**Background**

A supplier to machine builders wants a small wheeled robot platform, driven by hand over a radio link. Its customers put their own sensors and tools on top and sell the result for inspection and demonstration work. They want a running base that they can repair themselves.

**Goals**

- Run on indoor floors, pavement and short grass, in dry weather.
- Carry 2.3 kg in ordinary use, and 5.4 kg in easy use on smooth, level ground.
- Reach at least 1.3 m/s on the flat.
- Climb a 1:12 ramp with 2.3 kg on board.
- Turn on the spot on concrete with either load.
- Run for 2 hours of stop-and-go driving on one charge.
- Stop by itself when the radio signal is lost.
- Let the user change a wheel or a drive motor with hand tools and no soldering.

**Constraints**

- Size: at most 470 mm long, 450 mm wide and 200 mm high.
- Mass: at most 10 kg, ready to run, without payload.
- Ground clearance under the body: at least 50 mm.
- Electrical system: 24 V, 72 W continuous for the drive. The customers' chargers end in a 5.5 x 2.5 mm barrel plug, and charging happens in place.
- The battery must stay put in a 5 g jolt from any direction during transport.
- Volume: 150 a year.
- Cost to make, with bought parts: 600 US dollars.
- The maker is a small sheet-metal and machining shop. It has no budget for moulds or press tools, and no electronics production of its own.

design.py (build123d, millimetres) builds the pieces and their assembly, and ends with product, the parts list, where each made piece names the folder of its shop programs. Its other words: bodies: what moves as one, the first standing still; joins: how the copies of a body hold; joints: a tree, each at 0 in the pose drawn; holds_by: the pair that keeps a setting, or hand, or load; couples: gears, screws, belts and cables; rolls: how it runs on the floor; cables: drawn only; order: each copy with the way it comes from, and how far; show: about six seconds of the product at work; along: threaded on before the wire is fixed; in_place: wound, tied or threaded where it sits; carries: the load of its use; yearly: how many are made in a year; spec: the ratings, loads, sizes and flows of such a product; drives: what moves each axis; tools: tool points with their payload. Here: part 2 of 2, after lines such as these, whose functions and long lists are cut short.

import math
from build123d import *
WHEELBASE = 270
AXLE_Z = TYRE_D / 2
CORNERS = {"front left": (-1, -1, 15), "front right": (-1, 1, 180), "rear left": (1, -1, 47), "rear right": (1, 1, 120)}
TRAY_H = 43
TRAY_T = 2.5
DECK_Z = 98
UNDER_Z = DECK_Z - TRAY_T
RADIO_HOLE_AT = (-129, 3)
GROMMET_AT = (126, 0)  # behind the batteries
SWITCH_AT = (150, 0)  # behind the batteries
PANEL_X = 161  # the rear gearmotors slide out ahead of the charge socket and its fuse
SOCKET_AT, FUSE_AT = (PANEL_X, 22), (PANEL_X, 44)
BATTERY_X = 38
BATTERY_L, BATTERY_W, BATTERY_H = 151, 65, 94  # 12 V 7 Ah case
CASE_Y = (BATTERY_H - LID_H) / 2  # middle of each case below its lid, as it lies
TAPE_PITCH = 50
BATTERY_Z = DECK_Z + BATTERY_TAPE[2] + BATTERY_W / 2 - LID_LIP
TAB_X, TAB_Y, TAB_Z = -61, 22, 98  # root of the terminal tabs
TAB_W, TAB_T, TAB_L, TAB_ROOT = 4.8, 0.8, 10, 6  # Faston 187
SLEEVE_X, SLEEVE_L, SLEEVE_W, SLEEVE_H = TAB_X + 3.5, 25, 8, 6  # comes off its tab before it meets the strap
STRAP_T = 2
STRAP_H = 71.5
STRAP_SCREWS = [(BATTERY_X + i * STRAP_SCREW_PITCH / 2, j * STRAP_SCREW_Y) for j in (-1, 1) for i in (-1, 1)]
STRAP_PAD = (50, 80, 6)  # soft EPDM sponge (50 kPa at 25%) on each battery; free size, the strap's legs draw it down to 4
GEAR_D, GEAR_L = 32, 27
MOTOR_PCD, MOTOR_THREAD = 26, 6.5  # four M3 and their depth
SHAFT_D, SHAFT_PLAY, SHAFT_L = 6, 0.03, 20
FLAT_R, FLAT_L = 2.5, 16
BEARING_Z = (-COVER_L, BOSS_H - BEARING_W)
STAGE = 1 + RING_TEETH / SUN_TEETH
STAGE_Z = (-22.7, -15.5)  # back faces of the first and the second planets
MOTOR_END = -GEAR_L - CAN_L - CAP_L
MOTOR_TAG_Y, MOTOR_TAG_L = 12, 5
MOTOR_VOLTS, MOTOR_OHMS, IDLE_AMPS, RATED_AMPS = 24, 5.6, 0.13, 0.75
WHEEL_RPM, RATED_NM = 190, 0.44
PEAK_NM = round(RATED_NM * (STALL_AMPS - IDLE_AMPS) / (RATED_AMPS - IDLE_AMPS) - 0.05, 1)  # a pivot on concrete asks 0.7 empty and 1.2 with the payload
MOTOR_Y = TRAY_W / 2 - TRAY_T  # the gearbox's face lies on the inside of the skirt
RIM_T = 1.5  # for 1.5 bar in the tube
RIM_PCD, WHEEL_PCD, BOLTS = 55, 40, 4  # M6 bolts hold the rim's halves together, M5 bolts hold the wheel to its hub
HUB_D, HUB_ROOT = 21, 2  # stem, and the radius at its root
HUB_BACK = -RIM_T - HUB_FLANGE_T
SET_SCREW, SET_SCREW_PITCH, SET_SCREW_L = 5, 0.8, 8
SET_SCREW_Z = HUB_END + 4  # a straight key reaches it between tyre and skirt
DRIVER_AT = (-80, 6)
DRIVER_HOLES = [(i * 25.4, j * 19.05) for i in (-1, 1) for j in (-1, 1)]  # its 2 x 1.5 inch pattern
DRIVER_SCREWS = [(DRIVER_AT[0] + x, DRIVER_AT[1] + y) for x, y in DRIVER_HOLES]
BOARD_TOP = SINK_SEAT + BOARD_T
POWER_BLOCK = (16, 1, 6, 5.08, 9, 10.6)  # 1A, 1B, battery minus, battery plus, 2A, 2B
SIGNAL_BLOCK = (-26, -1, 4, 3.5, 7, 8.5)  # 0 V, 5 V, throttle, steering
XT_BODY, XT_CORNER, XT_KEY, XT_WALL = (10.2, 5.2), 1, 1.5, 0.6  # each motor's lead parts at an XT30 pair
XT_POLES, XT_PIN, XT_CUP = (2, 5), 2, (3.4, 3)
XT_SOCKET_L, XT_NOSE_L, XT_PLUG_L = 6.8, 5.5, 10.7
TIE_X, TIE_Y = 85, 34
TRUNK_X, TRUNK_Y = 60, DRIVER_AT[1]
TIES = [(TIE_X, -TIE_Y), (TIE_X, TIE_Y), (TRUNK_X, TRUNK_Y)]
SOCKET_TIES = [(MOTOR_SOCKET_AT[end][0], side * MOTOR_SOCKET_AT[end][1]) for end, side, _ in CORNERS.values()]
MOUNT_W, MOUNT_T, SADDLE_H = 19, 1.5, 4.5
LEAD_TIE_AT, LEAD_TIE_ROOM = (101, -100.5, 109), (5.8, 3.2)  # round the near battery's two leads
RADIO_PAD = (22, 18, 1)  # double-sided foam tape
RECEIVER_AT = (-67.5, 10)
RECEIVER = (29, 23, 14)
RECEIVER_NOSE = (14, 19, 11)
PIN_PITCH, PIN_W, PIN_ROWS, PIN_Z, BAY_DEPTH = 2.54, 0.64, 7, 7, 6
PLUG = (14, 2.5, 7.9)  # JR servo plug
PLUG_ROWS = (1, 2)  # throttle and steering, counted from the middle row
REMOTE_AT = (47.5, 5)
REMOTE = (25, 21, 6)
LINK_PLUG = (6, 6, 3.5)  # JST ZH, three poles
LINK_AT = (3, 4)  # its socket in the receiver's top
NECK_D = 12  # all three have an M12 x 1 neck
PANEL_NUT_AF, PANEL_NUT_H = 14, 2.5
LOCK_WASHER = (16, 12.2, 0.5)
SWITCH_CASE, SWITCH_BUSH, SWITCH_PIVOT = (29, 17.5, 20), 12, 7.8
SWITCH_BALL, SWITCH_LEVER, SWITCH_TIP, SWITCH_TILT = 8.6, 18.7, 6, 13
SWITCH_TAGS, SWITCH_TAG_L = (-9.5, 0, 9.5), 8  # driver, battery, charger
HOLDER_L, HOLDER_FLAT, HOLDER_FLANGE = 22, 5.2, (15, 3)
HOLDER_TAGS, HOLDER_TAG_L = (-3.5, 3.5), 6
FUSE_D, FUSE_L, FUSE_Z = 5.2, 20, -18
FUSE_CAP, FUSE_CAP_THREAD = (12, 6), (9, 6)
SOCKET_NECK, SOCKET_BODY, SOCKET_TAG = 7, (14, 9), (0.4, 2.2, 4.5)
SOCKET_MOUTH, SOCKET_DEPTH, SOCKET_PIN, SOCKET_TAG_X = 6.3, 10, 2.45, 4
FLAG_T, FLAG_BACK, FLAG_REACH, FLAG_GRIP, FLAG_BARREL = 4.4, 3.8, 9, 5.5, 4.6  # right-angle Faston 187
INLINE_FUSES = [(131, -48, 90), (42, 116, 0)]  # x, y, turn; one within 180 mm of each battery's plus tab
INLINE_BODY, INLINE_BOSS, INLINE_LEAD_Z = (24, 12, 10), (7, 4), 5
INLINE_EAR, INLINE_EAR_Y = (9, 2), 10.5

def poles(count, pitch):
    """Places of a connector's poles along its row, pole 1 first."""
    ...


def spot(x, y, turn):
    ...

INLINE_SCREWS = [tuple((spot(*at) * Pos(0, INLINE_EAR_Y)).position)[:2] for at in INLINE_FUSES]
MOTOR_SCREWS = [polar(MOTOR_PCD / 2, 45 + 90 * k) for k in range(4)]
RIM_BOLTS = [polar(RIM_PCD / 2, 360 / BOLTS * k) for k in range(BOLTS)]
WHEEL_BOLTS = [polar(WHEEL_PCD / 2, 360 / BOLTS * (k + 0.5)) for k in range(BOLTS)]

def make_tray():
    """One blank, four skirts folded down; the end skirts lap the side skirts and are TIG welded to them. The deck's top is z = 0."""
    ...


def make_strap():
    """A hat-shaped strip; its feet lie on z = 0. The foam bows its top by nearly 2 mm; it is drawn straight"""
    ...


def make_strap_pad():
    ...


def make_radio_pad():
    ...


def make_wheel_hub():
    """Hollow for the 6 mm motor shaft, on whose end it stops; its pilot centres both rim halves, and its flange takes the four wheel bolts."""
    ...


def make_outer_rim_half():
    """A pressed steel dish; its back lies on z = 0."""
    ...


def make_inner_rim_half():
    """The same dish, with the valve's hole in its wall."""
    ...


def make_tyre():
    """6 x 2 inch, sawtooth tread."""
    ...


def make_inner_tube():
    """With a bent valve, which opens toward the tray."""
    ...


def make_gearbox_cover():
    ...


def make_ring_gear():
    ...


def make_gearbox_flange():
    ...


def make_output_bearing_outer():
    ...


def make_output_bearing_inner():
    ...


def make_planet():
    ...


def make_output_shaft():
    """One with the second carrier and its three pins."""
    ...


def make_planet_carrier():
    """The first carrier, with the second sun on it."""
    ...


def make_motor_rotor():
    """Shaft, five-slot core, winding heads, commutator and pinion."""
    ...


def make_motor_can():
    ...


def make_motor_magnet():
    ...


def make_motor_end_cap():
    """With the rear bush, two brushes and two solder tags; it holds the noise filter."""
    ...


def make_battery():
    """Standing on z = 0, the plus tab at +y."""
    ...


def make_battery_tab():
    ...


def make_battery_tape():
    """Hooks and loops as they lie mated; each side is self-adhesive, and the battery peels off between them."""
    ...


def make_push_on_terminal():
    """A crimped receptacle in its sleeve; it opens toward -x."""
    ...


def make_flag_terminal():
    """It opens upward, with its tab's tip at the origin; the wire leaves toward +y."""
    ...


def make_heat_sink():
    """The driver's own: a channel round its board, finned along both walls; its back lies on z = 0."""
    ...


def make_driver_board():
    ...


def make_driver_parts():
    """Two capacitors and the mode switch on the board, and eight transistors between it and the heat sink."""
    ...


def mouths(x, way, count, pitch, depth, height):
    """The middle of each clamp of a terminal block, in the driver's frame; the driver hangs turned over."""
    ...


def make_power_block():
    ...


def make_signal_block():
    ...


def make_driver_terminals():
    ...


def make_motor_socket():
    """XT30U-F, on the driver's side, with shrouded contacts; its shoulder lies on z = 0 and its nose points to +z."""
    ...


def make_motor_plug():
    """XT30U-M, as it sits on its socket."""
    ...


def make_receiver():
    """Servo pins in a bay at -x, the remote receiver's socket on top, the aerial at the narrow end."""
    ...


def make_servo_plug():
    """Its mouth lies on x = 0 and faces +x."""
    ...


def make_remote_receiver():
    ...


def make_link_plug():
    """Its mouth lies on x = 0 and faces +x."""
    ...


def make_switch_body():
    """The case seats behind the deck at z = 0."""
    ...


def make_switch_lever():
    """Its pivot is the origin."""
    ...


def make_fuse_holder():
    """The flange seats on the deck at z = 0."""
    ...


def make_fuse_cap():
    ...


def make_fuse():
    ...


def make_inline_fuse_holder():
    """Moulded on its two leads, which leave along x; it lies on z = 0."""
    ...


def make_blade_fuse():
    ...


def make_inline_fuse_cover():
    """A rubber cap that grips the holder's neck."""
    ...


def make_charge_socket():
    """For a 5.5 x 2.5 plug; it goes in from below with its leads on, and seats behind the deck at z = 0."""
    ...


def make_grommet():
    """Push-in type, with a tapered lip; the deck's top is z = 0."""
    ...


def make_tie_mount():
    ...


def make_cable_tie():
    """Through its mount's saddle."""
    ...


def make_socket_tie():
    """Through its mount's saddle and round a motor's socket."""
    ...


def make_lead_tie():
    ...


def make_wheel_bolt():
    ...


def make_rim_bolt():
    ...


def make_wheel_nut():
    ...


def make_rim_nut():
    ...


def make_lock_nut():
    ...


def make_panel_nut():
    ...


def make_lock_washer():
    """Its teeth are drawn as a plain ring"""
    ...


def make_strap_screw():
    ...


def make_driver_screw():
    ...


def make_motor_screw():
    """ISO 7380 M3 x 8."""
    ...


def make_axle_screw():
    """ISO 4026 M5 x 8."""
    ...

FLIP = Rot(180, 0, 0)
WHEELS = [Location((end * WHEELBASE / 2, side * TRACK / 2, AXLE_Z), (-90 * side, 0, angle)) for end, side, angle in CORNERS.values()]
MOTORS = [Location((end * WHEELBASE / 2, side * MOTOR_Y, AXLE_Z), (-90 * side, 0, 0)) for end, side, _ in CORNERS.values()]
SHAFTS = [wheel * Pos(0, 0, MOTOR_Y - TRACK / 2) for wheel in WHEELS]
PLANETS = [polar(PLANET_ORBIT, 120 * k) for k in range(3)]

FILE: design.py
BATTERIES = [Location((BATTERY_X, 0, BATTERY_Z), (-90 * side, 0, 0)) for side in (-1, 1)]
DRIVER = Pos(*DRIVER_AT, UNDER_Z) * FLIP
MOTOR_SOCKETS = [Plane((x + end * XT_SOCKET_L / 2, y, UNDER_Z - SADDLE_H - XT_BODY[1] / 2), (0, end * side, 0), (end, 0, 0)).location
                 for (x, y), (end, side, _) in zip(SOCKET_TIES, CORNERS.values())]
PANEL_SEATS = [Pos(*SWITCH_AT, DECK_Z), Pos(*FUSE_AT, UNDER_Z) * FLIP, Pos(*SOCKET_AT, DECK_Z)]
FLAGS = [Pos(*SWITCH_AT, UNDER_Z - SWITCH_CASE[2] - SWITCH_TAG_L) * spot(x, 0, 0 if x else 180) for x in SWITCH_TAGS]
FLAGS += [Pos(*FUSE_AT, DECK_Z - HOLDER_L - HOLDER_TAG_L) * spot(x, 0, 180) for x in HOLDER_TAGS]
INLINE_HOLDERS = [Pos(0, 0, DECK_Z) * spot(*at) for at in INLINE_FUSES]
RECEIVER_Z = DECK_Z + RADIO_PAD[2]
REMOTE_Z = DECK_Z + STRAP_H + RADIO_PAD[2]
PLUGS = [Vector(RECEIVER_AT[0] - RECEIVER[0] / 2 + BAY_DEPTH, RECEIVER_AT[1] + row * PIN_PITCH, RECEIVER_Z + PIN_Z) for row in PLUG_ROWS]
LINK_PLUGS = [
    Location((RECEIVER_AT[0] + LINK_AT[0], RECEIVER_AT[1] + LINK_AT[1], RECEIVER_Z + RECEIVER[2] - LINK_PLUG[0] + 1), (0, 90, 0)),
    Location((REMOTE_AT[0] - REMOTE[0] / 2 + LINK_PLUG[0] - 1, REMOTE_AT[1], REMOTE_Z + REMOTE[2] - LINK_PLUG[2] / 2)),
]

if __name__ == "__main__":
    tyre, tube, outer_rim, inner_rim = make_tyre(), make_inner_tube(), make_outer_rim_half(), make_inner_rim_half()
    hub, axle_screw, bolt, wheel_nut = make_wheel_hub(), make_axle_screw(), make_wheel_bolt(), make_wheel_nut()
    rim_bolt, rim_nut = make_rim_bolt(), make_rim_nut()
    nut, panel_nut = make_lock_nut(), make_panel_nut()
    motor_screw, strap_screw, driver_screw = make_motor_screw(), make_strap_screw(), make_driver_screw()
    cover, ring_gear, flange, shaft = make_gearbox_cover(), make_ring_gear(), make_gearbox_flange(), make_output_shaft()
    outer_race, inner_race, carrier, planet = make_output_bearing_outer(), make_output_bearing_inner(), make_planet_carrier(), make_planet()
    can, magnet, end_cap, rotor = make_motor_can(), make_motor_magnet(), make_motor_end_cap(), make_motor_rotor()
    battery, tab, push_on, strap_pad = make_battery(), make_battery_tab(), make_push_on_terminal(), make_strap_pad()
    radio_pad, servo_plug, link_plug = make_radio_pad(), make_servo_plug(), make_link_plug()
    tape, mount, tie, lock_washer = make_battery_tape(), make_tie_mount(), make_cable_tie(), make_lock_washer()
    motor_socket, motor_plug, socket_tie = make_motor_socket(), make_motor_plug(), make_socket_tie()
    inline_holder, blade_fuse, inline_cover, flag = make_inline_fuse_holder(), make_blade_fuse(), make_inline_fuse_cover(), make_flag_terminal()
    assembly = Compound(children=[
        Pos(0, 0, DECK_Z) * make_tray(),  # Tray-1
        *[at * cover for at in MOTORS],  # Gearbox cover
        *[at * ring_gear for at in MOTORS],  # Ring gear
        *[at * flange for at in MOTORS],  # Gearbox flange
        *[at * Pos(0, 0, z) * outer_race for at in MOTORS for z in BEARING_Z],  # Output bearing outer
        *[at * Pos(0, 0, z) * inner_race for at in SHAFTS for z in BEARING_Z],  # Output bearing inner
        *[at * shaft for at in SHAFTS],  # Output shaft
        *[at * carrier for at in MOTORS],  # Planet carrier
        *[at * Pos(*xy, STAGE_Z[0]) * planet for at in MOTORS for xy in PLANETS],  # First planet
        *[at * Pos(*xy, STAGE_Z[1]) * planet for at in SHAFTS for xy in PLANETS],  # Second planet
        *[at * can for at in MOTORS],  # Motor can
        *[at * Rot(0, 0, angle) * magnet for at in MOTORS for angle in (22.5, 202.5)],  # Motor magnet
        *[at * end_cap for at in MOTORS],  # Motor end cap
        *[at * rotor for at in MOTORS],  # Motor rotor
        *[at * Pos(*xy, TRAY_T) * motor_screw for at in MOTORS for xy in MOTOR_SCREWS],  # Motor screw with thread lock
        *[at * hub for at in WHEELS],  # Wheel hub
        *[at * Location((FLAT_R + SET_SCREW_L, 0, SET_SCREW_Z), (0, 90, 0)) * axle_screw for at in WHEELS],  # Axle screw with thread lock
        *[at * FLIP * inner_rim for at in WHEELS],  # Inner rim half
        *[at * outer_rim for at in WHEELS],  # Outer rim half
        *[at * tyre for at in WHEELS],  # Tyre
        *[at * FLIP * tube for at in WHEELS],  # Inner tube
        *[at * Pos(*xy, RIM_T) * bolt for at in WHEELS for xy in WHEEL_BOLTS],  # Wheel bolt
        *[at * Pos(*xy, HUB_BACK) * FLIP * wheel_nut for at in WHEELS for xy in WHEEL_BOLTS],  # Wheel nut
        *[at * Pos(*xy, RIM_T) * rim_bolt for at in WHEELS for xy in RIM_BOLTS],  # Rim bolt
        *[at * Pos(*xy, -RIM_T) * FLIP * rim_nut for at in WHEELS for xy in RIM_BOLTS],  # Rim nut
        *[Pos(BATTERY_X, side * CASE_Y + j * TAPE_PITCH / 2, DECK_Z) * tape for side in (-1, 1) for j in (-1, 1)],  # Battery tape
        *[at * battery for at in BATTERIES],  # Battery
        *[at * Pos(0, y, 0) * tab for at in BATTERIES for y in (TAB_Y, -TAB_Y)],  # Battery tab
        *[at * Pos(SLEEVE_X, y, TAB_Z) * push_on for at in BATTERIES for y in (TAB_Y, -TAB_Y)],  # Push on terminal
        Pos(BATTERY_X, 0, DECK_Z) * make_strap(),  # Battery strap-1
        *[Pos(BATTERY_X, side * CASE_Y, DECK_Z + STRAP_H - STRAP_T - STRAP_PAD[2]) * strap_pad for side in (-1, 1)],  # Strap pad
        *[Pos(*at, DECK_Z + STRAP_T) * strap_screw for at in STRAP_SCREWS],  # Strap screw
        *[Pos(*at, UNDER_Z) * FLIP * nut for at in STRAP_SCREWS],  # Strap nut
        DRIVER * make_heat_sink(),  # Heat sink-1
        DRIVER * make_driver_board(),  # Driver board-1
        DRIVER * make_driver_parts(),  # Driver parts-1
        DRIVER * make_power_block(),  # Power terminal block-1
        DRIVER * make_signal_block(),  # Signal terminal block-1
        DRIVER * make_driver_terminals(),  # Driver terminals-1
        *[at * motor_socket for at in MOTOR_SOCKETS],  # Motor socket
        *[at * motor_plug for at in MOTOR_SOCKETS],  # Motor plug
        *[Pos(*at, DECK_Z) * driver_screw for at in DRIVER_SCREWS],  # Driver screw
        *[DRIVER * Pos(*at, BOARD_TOP) * nut for at in DRIVER_HOLES],  # Driver nut
        Pos(*RECEIVER_AT, DECK_Z) * radio_pad,  # Radio pad-1
        Pos(*REMOTE_AT, DECK_Z + STRAP_H) * radio_pad,  # Radio pad-2
        Pos(*RECEIVER_AT, RECEIVER_Z) * make_receiver(),  # Receiver-1
        Pos(*REMOTE_AT, REMOTE_Z) * make_remote_receiver(),  # Remote receiver-1
        *[Pos(at) * servo_plug for at in PLUGS],  # Servo plug
        *[at * link_plug for at in LINK_PLUGS],  # Link plug
        Pos(*SWITCH_AT, UNDER_Z) * make_switch_body(),  # Main switch-1
        Pos(*SWITCH_AT, UNDER_Z + SWITCH_PIVOT) * make_switch_lever(),  # Switch lever-1
        Pos(*FUSE_AT, DECK_Z) * make_fuse_holder(),  # Fuse holder-1
        Pos(*FUSE_AT, DECK_Z + FUSE_Z) * make_fuse(),  # Fuse-1
        Pos(*FUSE_AT, DECK_Z) * make_fuse_cap(),  # Fuse cap-1
        Pos(*SOCKET_AT, UNDER_Z) * make_charge_socket(),  # Charge socket-1
        *[at * flag for at in FLAGS],  # Flag terminal
        *[at * inline_holder for at in INLINE_HOLDERS],  # Inline fuse holder
        *[at * Pos(0, 0, INLINE_BODY[2]) * blade_fuse for at in INLINE_HOLDERS],  # Blade fuse
        *[at * Pos(0, 0, INLINE_BODY[2]) * inline_cover for at in INLINE_HOLDERS],  # Inline fuse cover
        *[Pos(*at, DECK_Z + INLINE_EAR[1]) * strap_screw for at in INLINE_SCREWS],  # Holder screw
        *[Pos(*at, UNDER_Z) * FLIP * nut for at in INLINE_SCREWS],  # Holder nut
        *[at * lock_washer for at in PANEL_SEATS],  # Lock washer
        *[at * Pos(0, 0, LOCK_WASHER[2]) * panel_nut for at in PANEL_SEATS],  # Panel nut
        Pos(*GROMMET_AT, DECK_Z) * make_grommet(),  # Grommet-1
        Location(LEAD_TIE_AT, (-90, 0, 0)) * make_lead_tie(),  # Lead tie-1
        *[Pos(*at, UNDER_Z) * FLIP * mount for at in TIES + SOCKET_TIES],  # Tie mount
        *[Pos(*at, UNDER_Z) * FLIP * tie for at in TIES],  # Cable tie
        *[Pos(*at, UNDER_Z) * FLIP * socket_tie for at in SOCKET_TIES],  # Socket tie
    ])


# ================================================================ wiring
def laid(d, *corners):
    """The way of a wire that runs straight from corner to corner and bends round each."""
    points = [Vector(p) for p in corners]
    ways = [(b - a).normalized() for a, b in zip(points, points[1:])]
    run = [(points[0], ways[0])]
    for at, before, after in zip(points[1:], ways, ways[1:]):
        reach = 3.4 * d * math.tan(math.radians(before.get_angle(after)) / 2)
        run += [(at - before * reach, before), (at + after * reach, after)]
    return run + [(points[-1], ways[-1])]


def slack(d, first, last, *points):
    """The way of a wire that hangs in a smooth curve; first and last are the directions at its ends."""
    curve = Spline(*points, tangents=(first, last), tangent_scalars=(1, 1))
    steps = round(curve.length / (4 * d))
    return [(curve @ (k / steps), curve % (k / steps)) for k in range(steps + 1)]


def cable(d, colour, run):
    return {"d": d, "finish": f"{colour} plastic", "through": [["frame", [round(v, 2) for v in at], [round(v, 3) for v in way]] for at, way in run]}


def twisted(d, colours, pitch, curve):
    """Cores laid up round a curve."""
    steps, cores = round(4 * curve.length / pitch), []
    for k, colour in enumerate(colours):
        def core(u):
            across = (curve % u).cross(Vector(0, 1, 0)).normalized()
            return curve @ u + across.rotate(Axis((0, 0, 0), curve % u), 360 * (u * curve.length / pitch + k / len(colours))) * 0.6 * d
        cores.append(cable(d, colour, [(core(n / steps), (core(min(n / steps + 0.002, 1)) - core(max(n / steps - 0.002, 0))).normalized()) for n in range(steps + 1)]))
    return cores


RED_D, WHITE_D, MOTOR_D, SERVO_D, LINK_D = 3, 2.4, 1.5, 1.1, 0.8  # 16, 16, 20, 26 and 30 AWG
HARNESS_Z = UNDER_Z - SADDLE_H - 1.8  # through the ties
SLEEVE_END = BATTERY_X + SLEEVE_X + SLEEVE_L - 5
TOP_TAB, LOW_TAB = BATTERY_Z + TAB_Y, BATTERY_Z - TAB_Y
BACK_X = BATTERY_X + BATTERY_L / 2
SOCKET_TAG_Z = UNDER_Z - SOCKET_BODY[1] - SOCKET_TAG[2] + 1
AFT, AHEAD, DOWNWARD = (1, 0, 0), (-1, 0, 0), (0, 0, -1)
RUN_FLAG, BATTERY_FLAG, CHARGE_FLAG, FUSE_IN_FLAG, FUSE_OUT_FLAG = ((at * Pos(0, FLAG_REACH - 3, -FLAG_BARREL / 2)).position for at in FLAGS)


def clamp_ends(block):
    """Where the wires end in one of the driver's terminal blocks; each has a ferrule, and two in one clamp share a twin ferrule."""
    return [(DRIVER * Pos(at)).position for at in mouths(*block)]


def inline_ends(holder):
    return [(holder * Pos(i * (INLINE_BODY[0] + INLINE_BOSS[1]) / 2, 0, INLINE_LEAD_Z)).position for i in (-1, 1)]


def trunk(end, y):
    """The corners of a wire from the trunk's tie to the driver."""
    return (TRUNK_X + 22, y, HARNESS_Z), (TRUNK_X - 25, y, HARNESS_Z), (TRUNK_X - 55, y, end.Z), end


LEFT_RED, LEFT_BLACK, MINUS_END, PLUS_END, RIGHT_BLACK, RIGHT_RED = clamp_ends(POWER_BLOCK)


def battery_leads():
    """Plus by its fuse to the switch, the series link by its fuse round the batteries' backs, and minus to the driver."""
    (x, y), tie = GROMMET_AT, Vector(LEAD_TIE_AT)
    (plus_in, plus_out), (link_in, link_out) = (inline_ends(at) for at in INLINE_HOLDERS)
    plus = slack(RED_D, AFT, (0, 1, 0), (SLEEVE_END, -TAB_Z, TOP_TAB), (13, -100.5, TOP_TAB - 1), (27, -101, 146), (41, -101, 135), (56, -101.5, 127), (67, -103, 115),
                 (79, -103.5, 108.5), (91, -101.5, 109.5), tie + (0, 0, 1.3), (BACK_X + 1, -98, 113), (BACK_X + 10, -87, 110.5), plus_in + (-1.5, -11, 1.5), plus_in)
    fused = slack(RED_D, (0, 1, 0), DOWNWARD, plus_out, plus_out + (-1.5, 10, 2.5), (x + 1, y - 13, 108), (x, y - 5, 105.5), (x, y - 2, DECK_Z))
    fused += laid(RED_D, (x, y - 2, DECK_Z), (x, y - 2, 76), (x, -22, BATTERY_FLAG.Z), (BATTERY_FLAG.X, -22, BATTERY_FLAG.Z), BATTERY_FLAG)[1:]
    feed = slack(WHITE_D, AFT, AFT, (SLEEVE_END, TAB_Z, LOW_TAB), (10.5, 102, LOW_TAB - 1.5), (18, 112, 104.5), link_in)
    link = slack(WHITE_D, AFT, AHEAD, link_out, (80, 113, 103), (104, 104, 103), (BACK_X + 4, 90, 103), (BACK_X + 3, 50, 104), (BACK_X + 2.5, 0, 105), (BACK_X + 3, -50, 107),
                 (BACK_X + 5, -80, 107), (BACK_X + 2, -96, 108.5), tie + (0, 0, -1.5), (90, -99.5, 106), (72, -99.5, 104.5), (46, -101, 106.5), (14, -100.5, LOW_TAB), (SLEEVE_END, -TAB_Z, LOW_TAB))
    minus = slack(WHITE_D, AFT, DOWNWARD, (SLEEVE_END, TAB_Z, TOP_TAB), (13, 100.5, TOP_TAB), (45, 103, 135), (80, 102, 116), (106, 100, 115), (BACK_X + 3, 93, 115), (BACK_X + 7, 78, 115),
                  (x - 1, 45, 113), (x, 16, 111), (x, y + 5.5, 107), (x, y + 2, DECK_Z))
    minus += laid(WHITE_D, (x, y + 2, DECK_Z), (x, y + 2, HARNESS_Z - 8), *trunk(MINUS_END + (0, 0, MOTOR_D / 2), TRUNK_Y - 0.7))[1:]
    return [cable(RED_D, "red", plus), cable(RED_D, "red", fused), *[cable(WHITE_D, "white", run) for run in (feed, link, minus)]]


def panel_leads():
    """Switch to the driver; switch by the charge fuse to the socket's pin, and its sleeve to the driver's minus."""
    pin, sleeve = Vector(*SOCKET_AT, SOCKET_TAG_Z), Vector(PANEL_X - SOCKET_TAG_X, SOCKET_AT[1], SOCKET_TAG_Z)
    return [
        cable(RED_D, "red", laid(RED_D, RUN_FLAG, RUN_FLAG + (0, 13, 0), RUN_FLAG + (-22, 13, 0), *trunk(PLUS_END, TRUNK_Y + 2.3))),
        cable(MOTOR_D, "red", slack(MOTOR_D, (0, 1, 0), (0, 1, 0), CHARGE_FLAG, FUSE_IN_FLAG)),
        cable(MOTOR_D, "red", laid(MOTOR_D, FUSE_OUT_FLAG, (FUSE_OUT_FLAG.X, pin.Y, FUSE_OUT_FLAG.Z), pin + (0, 0, -4), pin)),
        cable(MOTOR_D, "black", laid(MOTOR_D, sleeve, (122, sleeve.Y, sleeve.Z), (108, -1, HARNESS_Z), *trunk(MINUS_END - (0, 0, WHITE_D / 2), TRUNK_Y - 3))),
    ]


def motor_leads():
    """From the driver to each socket, and from its plug to the motor. All four motors are wired alike; red goes to A on the left and to B on the right."""
    leads = []
    for (end, side, _), socket in zip(CORNERS.values(), MOTOR_SOCKETS):
        x, tag_y = end * WHEELBASE / 2, side * (MOTOR_Y + MOTOR_END - MOTOR_TAG_L + 1)
        for colour, clamp, pole, red in zip(("black", "red"), (LEFT_BLACK, LEFT_RED) if side < 0 else (RIGHT_BLACK, RIGHT_RED), poles(*XT_POLES), (-1, 1)):
            cup_in, cup_out = ((socket * Pos(pole, 0, z)).position for z in (XT_CUP[1] - XT_SOCKET_L, XT_PLUG_L - XT_CUP[1]))
            start, tag_z = clamp + (0, 0, end * MOTOR_D / 2), AXLE_Z + red * MOTOR_TAG_Y
            if end < 0:  # round the heat sink's corner, and along its fins
                turn = start.X + 28 - pole
                feed = [start + (14, 0, 0), (turn, start.Y, start.Z - 2), (turn, cup_in.Y, cup_in.Z)]
                way = [cup_out - (12, 0, 0), (x + 20, tag_y, tag_z), (x, tag_y, tag_z)]
            else:
                y = side * (TIE_Y + red)
                feed = [start + (34 - pole, 0, 0), cup_in - (12 + pole, 0, 0)]
                way = [cup_out + (12, 0, 0), (TIE_X - 20, y, HARNESS_Z), (TIE_X + 12, y, HARNESS_Z), (x - 12, y, tag_z), (x, y, tag_z), (x, tag_y, tag_z)]
            leads += [cable(MOTOR_D, colour, laid(MOTOR_D, *corners)) for corners in ((start, *feed, cup_in), (cup_out, *way))]
    return leads


def radio_leads():
    """The throttle's three cores and the steering's one to the driver, the twisted link between the receivers, and the aerial."""
    leads, (hole_x, hole_y) = [], RADIO_HOLE_AT
    cores = ((0, -1, "brown"), (0, 0, "red"), (0, 1, "orange"), (1, 1, "orange"))
    for (k, row, colour), end in zip(cores, clamp_ends(SIGNAL_BLOCK)):
        plug = PLUGS[k]
        back, aside = plug.X - PLUG[0], 1.3 * k - 0.65
        x, y, z = hole_x - 1.2 * row, hole_y - 0.5 + 1.2 * row + 2 * aside, plug.Z + row * 1.2
        way = slack(SERVO_D, AHEAD, DOWNWARD, (back, plug.Y, plug.Z + row * PIN_PITCH), (back - 12, 9 + aside, z + 1.5), (hole_x + 13, 4.5 + aside, z + 2), (x + 2.5, y + 0.3, z - 1.5), (x, y, UNDER_Z))
        leads.append(cable(SERVO_D, colour, way + laid(SERVO_D, (x, y, UNDER_Z), (x, y, end.Z), end - (8, 0, 0), end)[1:]))
    start, stop = ((at * Pos(-LINK_PLUG[0], 0, 0)).position for at in LINK_PLUGS)
    link = Spline(start, start + (3, 0, 12), (-53, 13, 154), (-43, 16, 177), (-31, 18, 179), (2, 10, 174.5), (18, 5, 173.5), stop, tangents=((0, 0, 1), AFT))
    root = Vector(RECEIVER_AT[0] + RECEIVER[0] / 2 + RECEIVER_NOSE[0] - 3, RECEIVER_AT[1] - RECEIVER_NOSE[1] / 2, RECEIVER_Z + 6)
    aerial = slack(1, (0, -1, 0), (0, -0.6, 0.8), root, root + (3, -14, 4), root + (4, -25, 13))
    return leads + twisted(LINK_D, ("orange", "brown", "grey"), 22, link) + [cable(1, "grey", aerial)]


# ================================================================ product
def copies(name, count, group=0):
    """The names of count copies, the group-th lot of that many."""
    return [f"{name}-{group * count + k + 1}" for k in range(count)]


def lot(group, **counts):
    return [copy for name, count in counts.items() for copy in copies(name.replace("_", " "), count, group)]


def made(folder, material, finish, **more):
    return {"folder": folder, "material": material, "finish": finish, **more}


def bought(name, material, finish, grams, **more):
    return {"bought": name, "material": material, "finish": finish, "grams": grams, **more}


def thread(male, d, pitch, start, stop):
    return {"male": male, "d": d, "pitch": pitch, "from": list(start), "to": list(stop)}


def put(names, way, travel):
    return {"put": [names] if isinstance(names, str) else names, "from": list(way), "travel": travel}


GEARMOTOR = f"planetary gear motor 32 mm, 27:1 gearbox, {MOTOR_VOLTS} V, {WHEEL_RPM} rpm, {RATED_NM} N m, {RATED_AMPS} A, 13 W, {MOTOR_OHMS} ohm, brushed, with noise filter capacitors"
WHEEL = "pneumatic wheel 6 x 2, 152 x 53, sawtooth tread, with inner tube and two-part steel rim, four bolt holes and four more drilled by the maker, no hub"
BATTERY = "sealed lead-acid battery 12 V 7 Ah, 151 x 65 x 94"
SWITCH = "panel toggle switch with a bat handle, M12 bush, single pole on-off-on, 4.8 mm tabs, 15 A 28 V DC"
HOLDER = "panel fuse holder 5 x 20, M12, 10 A"
MOTOR_DRIVER = "two-channel motor driver 2 x 12 A, 25 A peak, 24 V, radio input with mixing and failsafe, 5 V 1 A out, screw terminals, 59 x 75 x 17"
ABOVE, BELOW = (0, 0, 1), (0, 0, -1)

bodies, joints, couples, drives, motor_steps, wheel_steps = {"frame": ["Tray-1"]}, [], [], [], [], []
for k, (corner, (end, side, angle)) in enumerate(CORNERS.items()):
    n, outward, inward = k + 1, (0, side, 0), (0, -side, 0)
    output = lot(k, Output_shaft=1, Output_bearing_inner=2, Second_planet=3)
    first_stage = lot(k, Planet_carrier=1, First_planet=3)
    housing = lot(k, Gearbox_cover=1, Ring_gear=1, Gearbox_flange=1, Output_bearing_outer=2, Motor_can=1, Motor_magnet=2, Motor_end_cap=1)
    wheel = lot(k, Tyre=1, Inner_tube=1, Outer_rim_half=1, Inner_rim_half=1)
    bodies[f"{corner} wheel"] = wheel + lot(k, Wheel_hub=1, Axle_screw_with_thread_lock=1, Wheel_bolt=BOLTS, Wheel_nut=BOLTS, Rim_bolt=BOLTS, Rim_nut=BOLTS) + output
    bodies[f"{corner} carrier"] = first_stage
    bodies[f"{corner} rotor"] = [f"Motor rotor-{n}"]
    for part, z in (("wheel", 0), ("carrier", STAGE_Z[1]), ("rotor", -GEAR_L)):
        joints.append({"name": f"{corner} {part}", "type": "hinge", "on": "frame", "moves": f"{corner} {part}", "at": [end * WHEELBASE / 2, side * (MOTOR_Y + z), AXLE_Z], "axis": [0, -1, 0]})
    couples += [
        {"follows": f"{corner} carrier", "drive": f"{corner} wheel", "ratio": STAGE, "between": [f"Planet carrier-{n}", f"Second planet-{3 * k + 1}"], "unit": True},
        {"follows": f"{corner} rotor", "drive": f"{corner} carrier", "ratio": STAGE, "between": [f"Motor rotor-{n}", f"First planet-{3 * k + 1}"], "unit": True},
    ]
    drives.append({"joint": f"{corner} wheel", "by": [f"Motor can-{n}", f"Motor rotor-{n}"], "rated": RATED_NM, "peak": PEAK_NM, "speed": 6 * WHEEL_RPM, "brake": False})
    motor_steps += [
        {"put": housing + output + first_stage + [f"Motor rotor-{n}"], "path": [[0, -side * (SHAFT_L + 1), 0], [0, 0, -TRAY_H]]},
        put(copies("Motor screw with thread lock", 4, k), outward, 20),
    ]
    wheel_steps += [  # wheel and hub go on the shaft, and come off it, as one
        {"group": f"{corner} built wheel", "steps": [
            {"put": wheel},
            put(copies("Rim bolt", BOLTS, k), outward, 50),
            put(copies("Rim nut", BOLTS, k), inward, 35),  # 6 N m; they hold the rim's halves together, so air (1.5 bar) goes in after them, and is let out before they are opened
            put(f"Wheel hub-{n}", inward, 60),
            put(copies("Wheel bolt", BOLTS, k), outward, 50),
            put(copies("Wheel nut", BOLTS, k), inward, 35),
        ]},
        put(f"@{corner} built wheel", outward, 40),
        put(f"Axle screw with thread lock-{n}", (WHEELS[k] * Pos(1, 0, 0)).position - WHEELS[k].position, 12),
    ]

cable_ties = lot(0, Cable_tie=len(TIES), Socket_tie=len(SOCKET_TIES))
tie_mounts = copies("Tie mount", len(cable_ties))

product = {
    "name": "Four-wheel-drive robot platform",
    "yearly": 150,
    "pieces": {
        "Tray": made("tray", "aluminium 5052-H32", "aluminium"),
        "Battery strap": made("battery_strap", "aluminium 5052-H32", "aluminium"),
        "Strap pad": made("strap_pad", "foam", "black foam"),
        "Radio pad": made("radio_pad", "foam", "black foam"),
        "Wheel hub": made("wheel_hub", "aluminium 6061-T6", "#141416 paint", threads=[thread(False, SET_SCREW, SET_SCREW_PITCH, (HUB_D / 2, 0, SET_SCREW_Z), (SHAFT_D / 2, 0, SET_SCREW_Z))]),
        "Outer rim half": bought(WHEEL, "steel DC01", "#0c0c0e gloss paint", 101),
        "Inner rim half": bought(WHEEL, "steel DC01", "#0c0c0e gloss paint", 101),
        "Tyre": bought(WHEEL, "rubber", "black rubber", 215),
        "Inner tube": bought(WHEEL, "butyl rubber", "black rubber", 45, flexible=True),
        "Gearbox cover": bought(GEARMOTOR, "zinc", "zinc steel", 30, threads=[thread(False, 3, 0.5, (*at, 0), (*at, -MOTOR_THREAD)) for at in MOTOR_SCREWS]),
        "Ring gear": bought(GEARMOTOR, "steel", "blackened steel", 42),
        "Gearbox flange": bought(GEARMOTOR, "zinc", "zinc steel", 14),
        "Output bearing outer": bought(GEARMOTOR, "bearing steel 100Cr6", "steel", 1.4),
        "Output bearing inner": bought(GEARMOTOR, "bearing steel 100Cr6", "steel", 0.6),
        "Output shaft": bought(GEARMOTOR, "steel C45", "steel", 13),
        "Planet carrier": bought(GEARMOTOR, "steel", "steel", 7),
        "First planet": bought(GEARMOTOR, "phenolic laminate", "brown plastic", 0.3),
        "Second planet": bought(GEARMOTOR, "steel", "steel", 1.7),
        "Motor can": bought(GEARMOTOR, "steel", "black paint", 79),
        "Motor magnet": bought(GEARMOTOR, "ferrite", "dark grey plastic", 26),
        "Motor end cap": bought(GEARMOTOR, "PA6-GF30", "black plastic", 9),
        "Motor rotor": bought(GEARMOTOR, "electrical steel and copper", "copper", 75),
        "Battery": bought(BATTERY, "ABS", "#141212 plastic", 2100),
        "Battery tab": bought(BATTERY, "brass", "tin", 0.5),
        "Push on terminal": bought("insulated push-on terminal 4.8 x 0.8, crimped, 15 A", "brass in a nylon sleeve", "#202024 plastic", 1.5),
        "Battery tape": bought("self-adhesive hook-and-loop tape, low profile, 25 wide, cut to 140", "nylon fabric", "black fabric", 3),
        "Flag terminal": bought("insulated right-angle push-on terminal 4.8 x 0.8, crimped, 15 A", "brass in a nylon sleeve", "#202024 plastic", 1),
        "Heat sink": bought(MOTOR_DRIVER, "aluminium", "aluminium", 42),
        "Driver board": bought(MOTOR_DRIVER, "glass-filled epoxy board", "green plastic", 9),
        "Driver parts": bought(MOTOR_DRIVER, "capacitors and transistors", "black plastic", 8),
        "Power terminal block": bought(MOTOR_DRIVER, "pa66", "black plastic", 2),
        "Signal terminal block": bought(MOTOR_DRIVER, "pa66", "green plastic", 0.7),
        "Driver terminals": bought(MOTOR_DRIVER, "brass, tinned", "tin", 5),
        "Motor socket": bought("keyed in-line socket XT30U-F, 2 poles, 15 A", "pa66", "yellow plastic", 1.1),
        "Motor plug": bought("keyed in-line plug XT30U-M, 2 poles, 15 A", "pa66", "yellow plastic", 1),
        "Receiver": bought("radio control receiver 2.4 GHz, 6 channels, 5 V 0.05 A, with failsafe", "PC", "#262624 plastic", 8),
        "Remote receiver": bought("remote receiver 2.4 GHz, 3.3 V 0.02 A", "PC", "#262422 plastic", 3),
        "Servo plug": bought("servo plug JR, 3 poles, 2.54 mm", "PBT", "black plastic", 0.4),
        "Link plug": bought("plug JST ZH, 3 poles, 1.5 mm", "pa66", "white plastic", 0.1),
        "Main switch": bought(SWITCH, "brass and thermoset plastic", "nickel", 19, threads=[thread(True, NECK_D, 1, (0, 0, 0.5), (0, 0, SWITCH_BUSH))]),
        "Switch lever": bought(SWITCH, "brass", "chrome", 5.5),
        "Fuse holder": bought(HOLDER, "PBT-GF30 V0", "black plastic", 5, threads=[
            thread(True, NECK_D, 1, (0, 0, 0), (0, 0, -10)), thread(False, FUSE_CAP_THREAD[0], 1, (0, 0, HOLDER_FLANGE[1]), (0, 0, HOLDER_FLANGE[1] - FUSE_CAP_THREAD[1] - 2))]),
        "Fuse cap": bought("screw cap of a 5 x 20 fuse holder", "PBT-GF30 V0", "black plastic", 1.5, threads=[thread(True, FUSE_CAP_THREAD[0], 1, (0, 0, HOLDER_FLANGE[1]), (0, 0, HOLDER_FLANGE[1] - FUSE_CAP_THREAD[1]))]),
        "Fuse": bought("cartridge fuse 5 x 20, F 3.15 A", "ceramic", "white plastic", 1),
        "Inline fuse holder": bought("in-line mini blade fuse holder with a screw ear, 16 AWG leads, 32 V 20 A", "pa66", "black plastic", 6),
        "Inline fuse cover": bought("splash cover of an in-line mini blade fuse holder", "rubber", "black rubber", 1.3),
        "Blade fuse": bought("mini blade fuse 32 V 10 A, breaks 1000 A", "zinc in nylon", "red plastic", 0.6),
        "Charge socket": bought("charging socket for a 5.5 x 2.5 barrel plug, M12 neck, mounted from behind, 30 V 5 A", "pa6, glass-filled", "black plastic", 3, threads=[thread(True, NECK_D, 1, (0, 0, 0.5), (0, 0, SOCKET_NECK))]),
        "Panel nut": bought("panel nut M12 x 1, 14 across flats", "brass", "nickel", 1.2, threads=[thread(False, NECK_D, 1, (0, 0, 0), (0, 0, PANEL_NUT_H))]),
        "Lock washer": bought("internal tooth lock washer 12.2 x 16 x 0.5, for a panel bush", "spring steel", "nickel", 0.3),
        "Grommet": bought("push-in rubber grommet for a 16 mm hole, 12 mm bore, 2.5 mm panel", "rubber", "black rubber", 1),
        "Tie mount": bought("self-adhesive cable tie mount 19 x 19", "pa66", "white plastic", 0.8),
        "Cable tie": bought("cable tie 2.5 x 100, nylon, 80 N", "pa66", "black plastic", 0.3, flexible=True),
        "Socket tie": bought("cable tie 2.5 x 100, nylon, 80 N", "pa66", "black plastic", 0.3, flexible=True),
        "Lead tie": bought("cable tie 2.5 x 60, nylon, 80 N", "pa66", "black plastic", 0.2),
        "Wheel bolt": {"bought": "ISO4017 M5x16", "finish": "zinc steel"},
        "Wheel nut": {"bought": "ISO7040 M5", "finish": "zinc steel"},
        "Rim bolt": {"bought": "ISO4017 M6x12", "finish": "zinc steel"},
        "Rim nut": {"bought": "ISO7040 M6", "finish": "zinc steel"},
        "Motor screw with thread lock": {"bought": "ISO7380 M3x8", "finish": "zinc steel"},
        "Axle screw with thread lock": {"bought": "ISO4026 M5x8"},
        "Strap screw": {"bought": "ISO7045 M3x10", "finish": "zinc steel"},
        "Strap nut": {"bought": "ISO10511 M3", "finish": "zinc steel"},
        "Holder screw": {"bought": "ISO7045 M3x10", "finish": "zinc steel"},
        "Holder nut": {"bought": "ISO10511 M3", "finish": "zinc steel"},
        "Driver screw": {"bought": "ISO7045 M3x16", "finish": "zinc steel"},
        "Driver nut": {"bought": "ISO10511 M3", "finish": "zinc steel"},
    },
    "bodies": {**bodies, "switch lever": ["Switch lever-1"]},
    "joins": [
        *[[tape, face, "glue"] for k in range(2) for tape in copies("Battery tape", 2, k) for face in ("Tray-1", f"Battery-{k + 1}")],  # its two adhesive backs
        *[[pad, "Battery strap-1", "glue"] for pad in copies("Strap pad", 2)],  # self-adhesive, as are the other pads and the tie mounts
        ["Grommet-1", "Tray-1", "snap"],
        ["Radio pad-1", "Tray-1", "glue"], ["Receiver-1", "Radio pad-1", "glue"],
        ["Radio pad-2", "Battery strap-1", "glue"], ["Remote receiver-1", "Radio pad-2", "glue"],
        *[[mount, "Tray-1", "glue"] for mount in tie_mounts],
        *[[tie, mount, "tie"] for tie, mount in zip(cable_ties, tie_mounts)],
        *[[tie, socket, "tie"] for tie, socket in zip(copies("Socket tie", 4), copies("Motor socket", 4))],
        *[[terminal, tab, "press"] for terminal, tab in zip(copies("Push on terminal", 4), copies("Battery tab", 4))],
        *[[plug, "Receiver-1", "press"] for plug in copies("Servo plug", 2) + ["Link plug-1"]],
        ["Link plug-2", "Remote receiver-1", "press"],
        *[[flag, part, "press"] for flag, part in zip(copies("Flag terminal", len(FLAGS)), ["Main switch-1"] * 3 + ["Fuse holder-1"] * 2)],
        *[[plug, socket, "press"] for plug, socket in zip(copies("Motor plug", 4), copies("Motor socket", 4))],
        *[[f"{part}-{n}", f"Inline fuse holder-{n}", "press"] for part in ("Blade fuse", "Inline fuse cover") for n in (1, 2)],
    ],
    "joints": joints + [{"name": "main switch", "type": "hinge", "on": "frame", "moves": "switch lever", "at": [*SWITCH_AT, UNDER_Z + SWITCH_PIVOT], "axis": [0, 1, 0],
                         "range": [-SWITCH_TILT, SWITCH_TILT], "holds_by": ["Main switch-1", "Switch lever-1"]}],
    "couples": couples,
    "drives": drives,
    "rolls": {"along": [-1, 0, 0], "wheels": [[f"{corner} wheel", f"Tyre-{k + 1}"] for k, corner in enumerate(CORNERS)]},
    "tools": [{"on": "Tray-1", "at": [-100, 0, DECK_Z], "payload_kg": 5.4}],  # on the deck ahead of the batteries; 5.4 kg in easy use, 2.3 otherwise

    "carries": [{"on": ["Tray-1"], "newtons": 53}],
    # Rails: 24 V from the two batteries in series, each behind a 10 A blade fuse of its own, through the main switch to the driver, in 16 AWG;
    #   3 A with all four motors at rated torque, 7 A in a pivot with the payload, 17 A for an instant if all four start from rest at full stick.
    #   The switch's middle is off. Its third position joins the batteries to the charge socket, through the 3.15 A fuse in 20 AWG; otherwise the socket is dead.
    #   5 V, 1 A, from the driver to the receiver by the throttle lead; 3.3 V from the receiver to the remote one.
    # Motors: front and rear left in parallel on the driver's channel 1, front and rear right on channel 2; two stalled motors take 8.6 A of a channel's 12.
    #   Each has a red and a black 20 AWG lead, which part at a keyed 15 A plug. With the ordinary payload the tyres slip before a motor stalls.
    # Inputs: throttle and steering pulses from the receiver to the driver's signal block by the orange leads.
    # The tray is joined to neither pole. There are no brakes or encoders; the main switch cuts the drives, and the driver stops them when the pulses fail.
    "cables": battery_leads() + panel_leads() + motor_leads() + radio_leads(),
    "order": [  # every lead is soldered or crimped on the bench, plugged in on the robot, and laid before the ties are closed
        {"put": ["Tray-1"]},
        put(copies("Inline fuse holder", 2), ABOVE, 20), put(copies("Holder screw", 2), ABOVE, 20), put(copies("Holder nut", 2), BELOW, 45),
        put("Grommet-1", ABOVE, 10), put("Fuse holder-1", ABOVE, 35), put("Lock washer-2", BELOW, 40), put("Panel nut-2", BELOW, 40),
        put(["Main switch-1", "Switch lever-1"], BELOW, 75), put("Charge socket-1", BELOW, 50),
        put(["Lock washer-1", "Lock washer-3"], ABOVE, 30), put(["Panel nut-1", "Panel nut-3"], ABOVE, 30),
        *motor_steps,
        put(copies("Driver screw", 4), ABOVE, 25),
        put(lot(0, Heat_sink=1, Driver_board=1, Driver_parts=1, Power_terminal_block=1, Signal_terminal_block=1, Driver_terminals=1), BELOW, 50),  # with its leads clamped in
        put(copies("Driver nut", 4), BELOW, 40),
        put(tie_mounts, BELOW, 45), put(copies("Motor socket", 4), BELOW, 40), put(copies("Flag terminal", len(FLAGS)), BELOW, 25),
        {"put": cable_ties, "in_place": "tied"},
        put(copies("Motor plug", 2, 0), AHEAD, 8), put(copies("Motor plug", 2, 1), AFT, 8),
        *wheel_steps,
        put(copies("Battery tape", 4), ABOVE, 10),
        put(lot(0, Battery=1, Battery_tab=2), ABOVE, 80), put(lot(1, Battery=1, Battery_tab=2), ABOVE, 80),
        {"group": "strap", "steps": [{"put": ["Battery strap-1"]}, put(copies("Strap pad", 2), BELOW, 75)]},
        put("@strap", ABOVE, 80),
        put(copies("Strap screw", 4), ABOVE, 80), put(copies("Strap nut", 4), BELOW, 45),
        put(copies("Radio pad", 2), ABOVE, 20), put("Receiver-1", ABOVE, 30), put("Remote receiver-1", ABOVE, 20),
        put("Servo plug-1", AHEAD, 12), put("Servo plug-2", AHEAD, 12), put("Link plug-1", ABOVE, 10), put("Link plug-2", AHEAD, 10),
        # The batteries are connected once the strap is down, and the fuses go in last.
        *[{"put": copies("Push on terminal", 2, k), "path": [[TAB_X + TAB_L - SLEEVE_X + 0.2, 0, 0], [0, side * 15, 0]]} for k, side in enumerate((-1, 1))],
        {"put": ["Lead tie-1"], "in_place": "tied"},
        put("Fuse-1", ABOVE, 30), put("Fuse cap-1", ABOVE, 15), put(copies("Blade fuse", 2), ABOVE, 20), put(copies("Inline fuse cover", 2), ABOVE, 20),
    ],
    "show": [
        {"move": {"main switch": SWITCH_TILT}, "seconds": 0.5},
        {"move": {"roll": 700}, "seconds": 2.5},
        {"move": {"roll": -250}, "seconds": 2.5},
        {"move": {"roll": 0}, "seconds": 1},
    ],
    "spec": {"size": [422, 399, None], "grams": 9050, "volts": 24, "watts": 72, "run_hours": 2},  # run time is an estimate, at half discharge
}
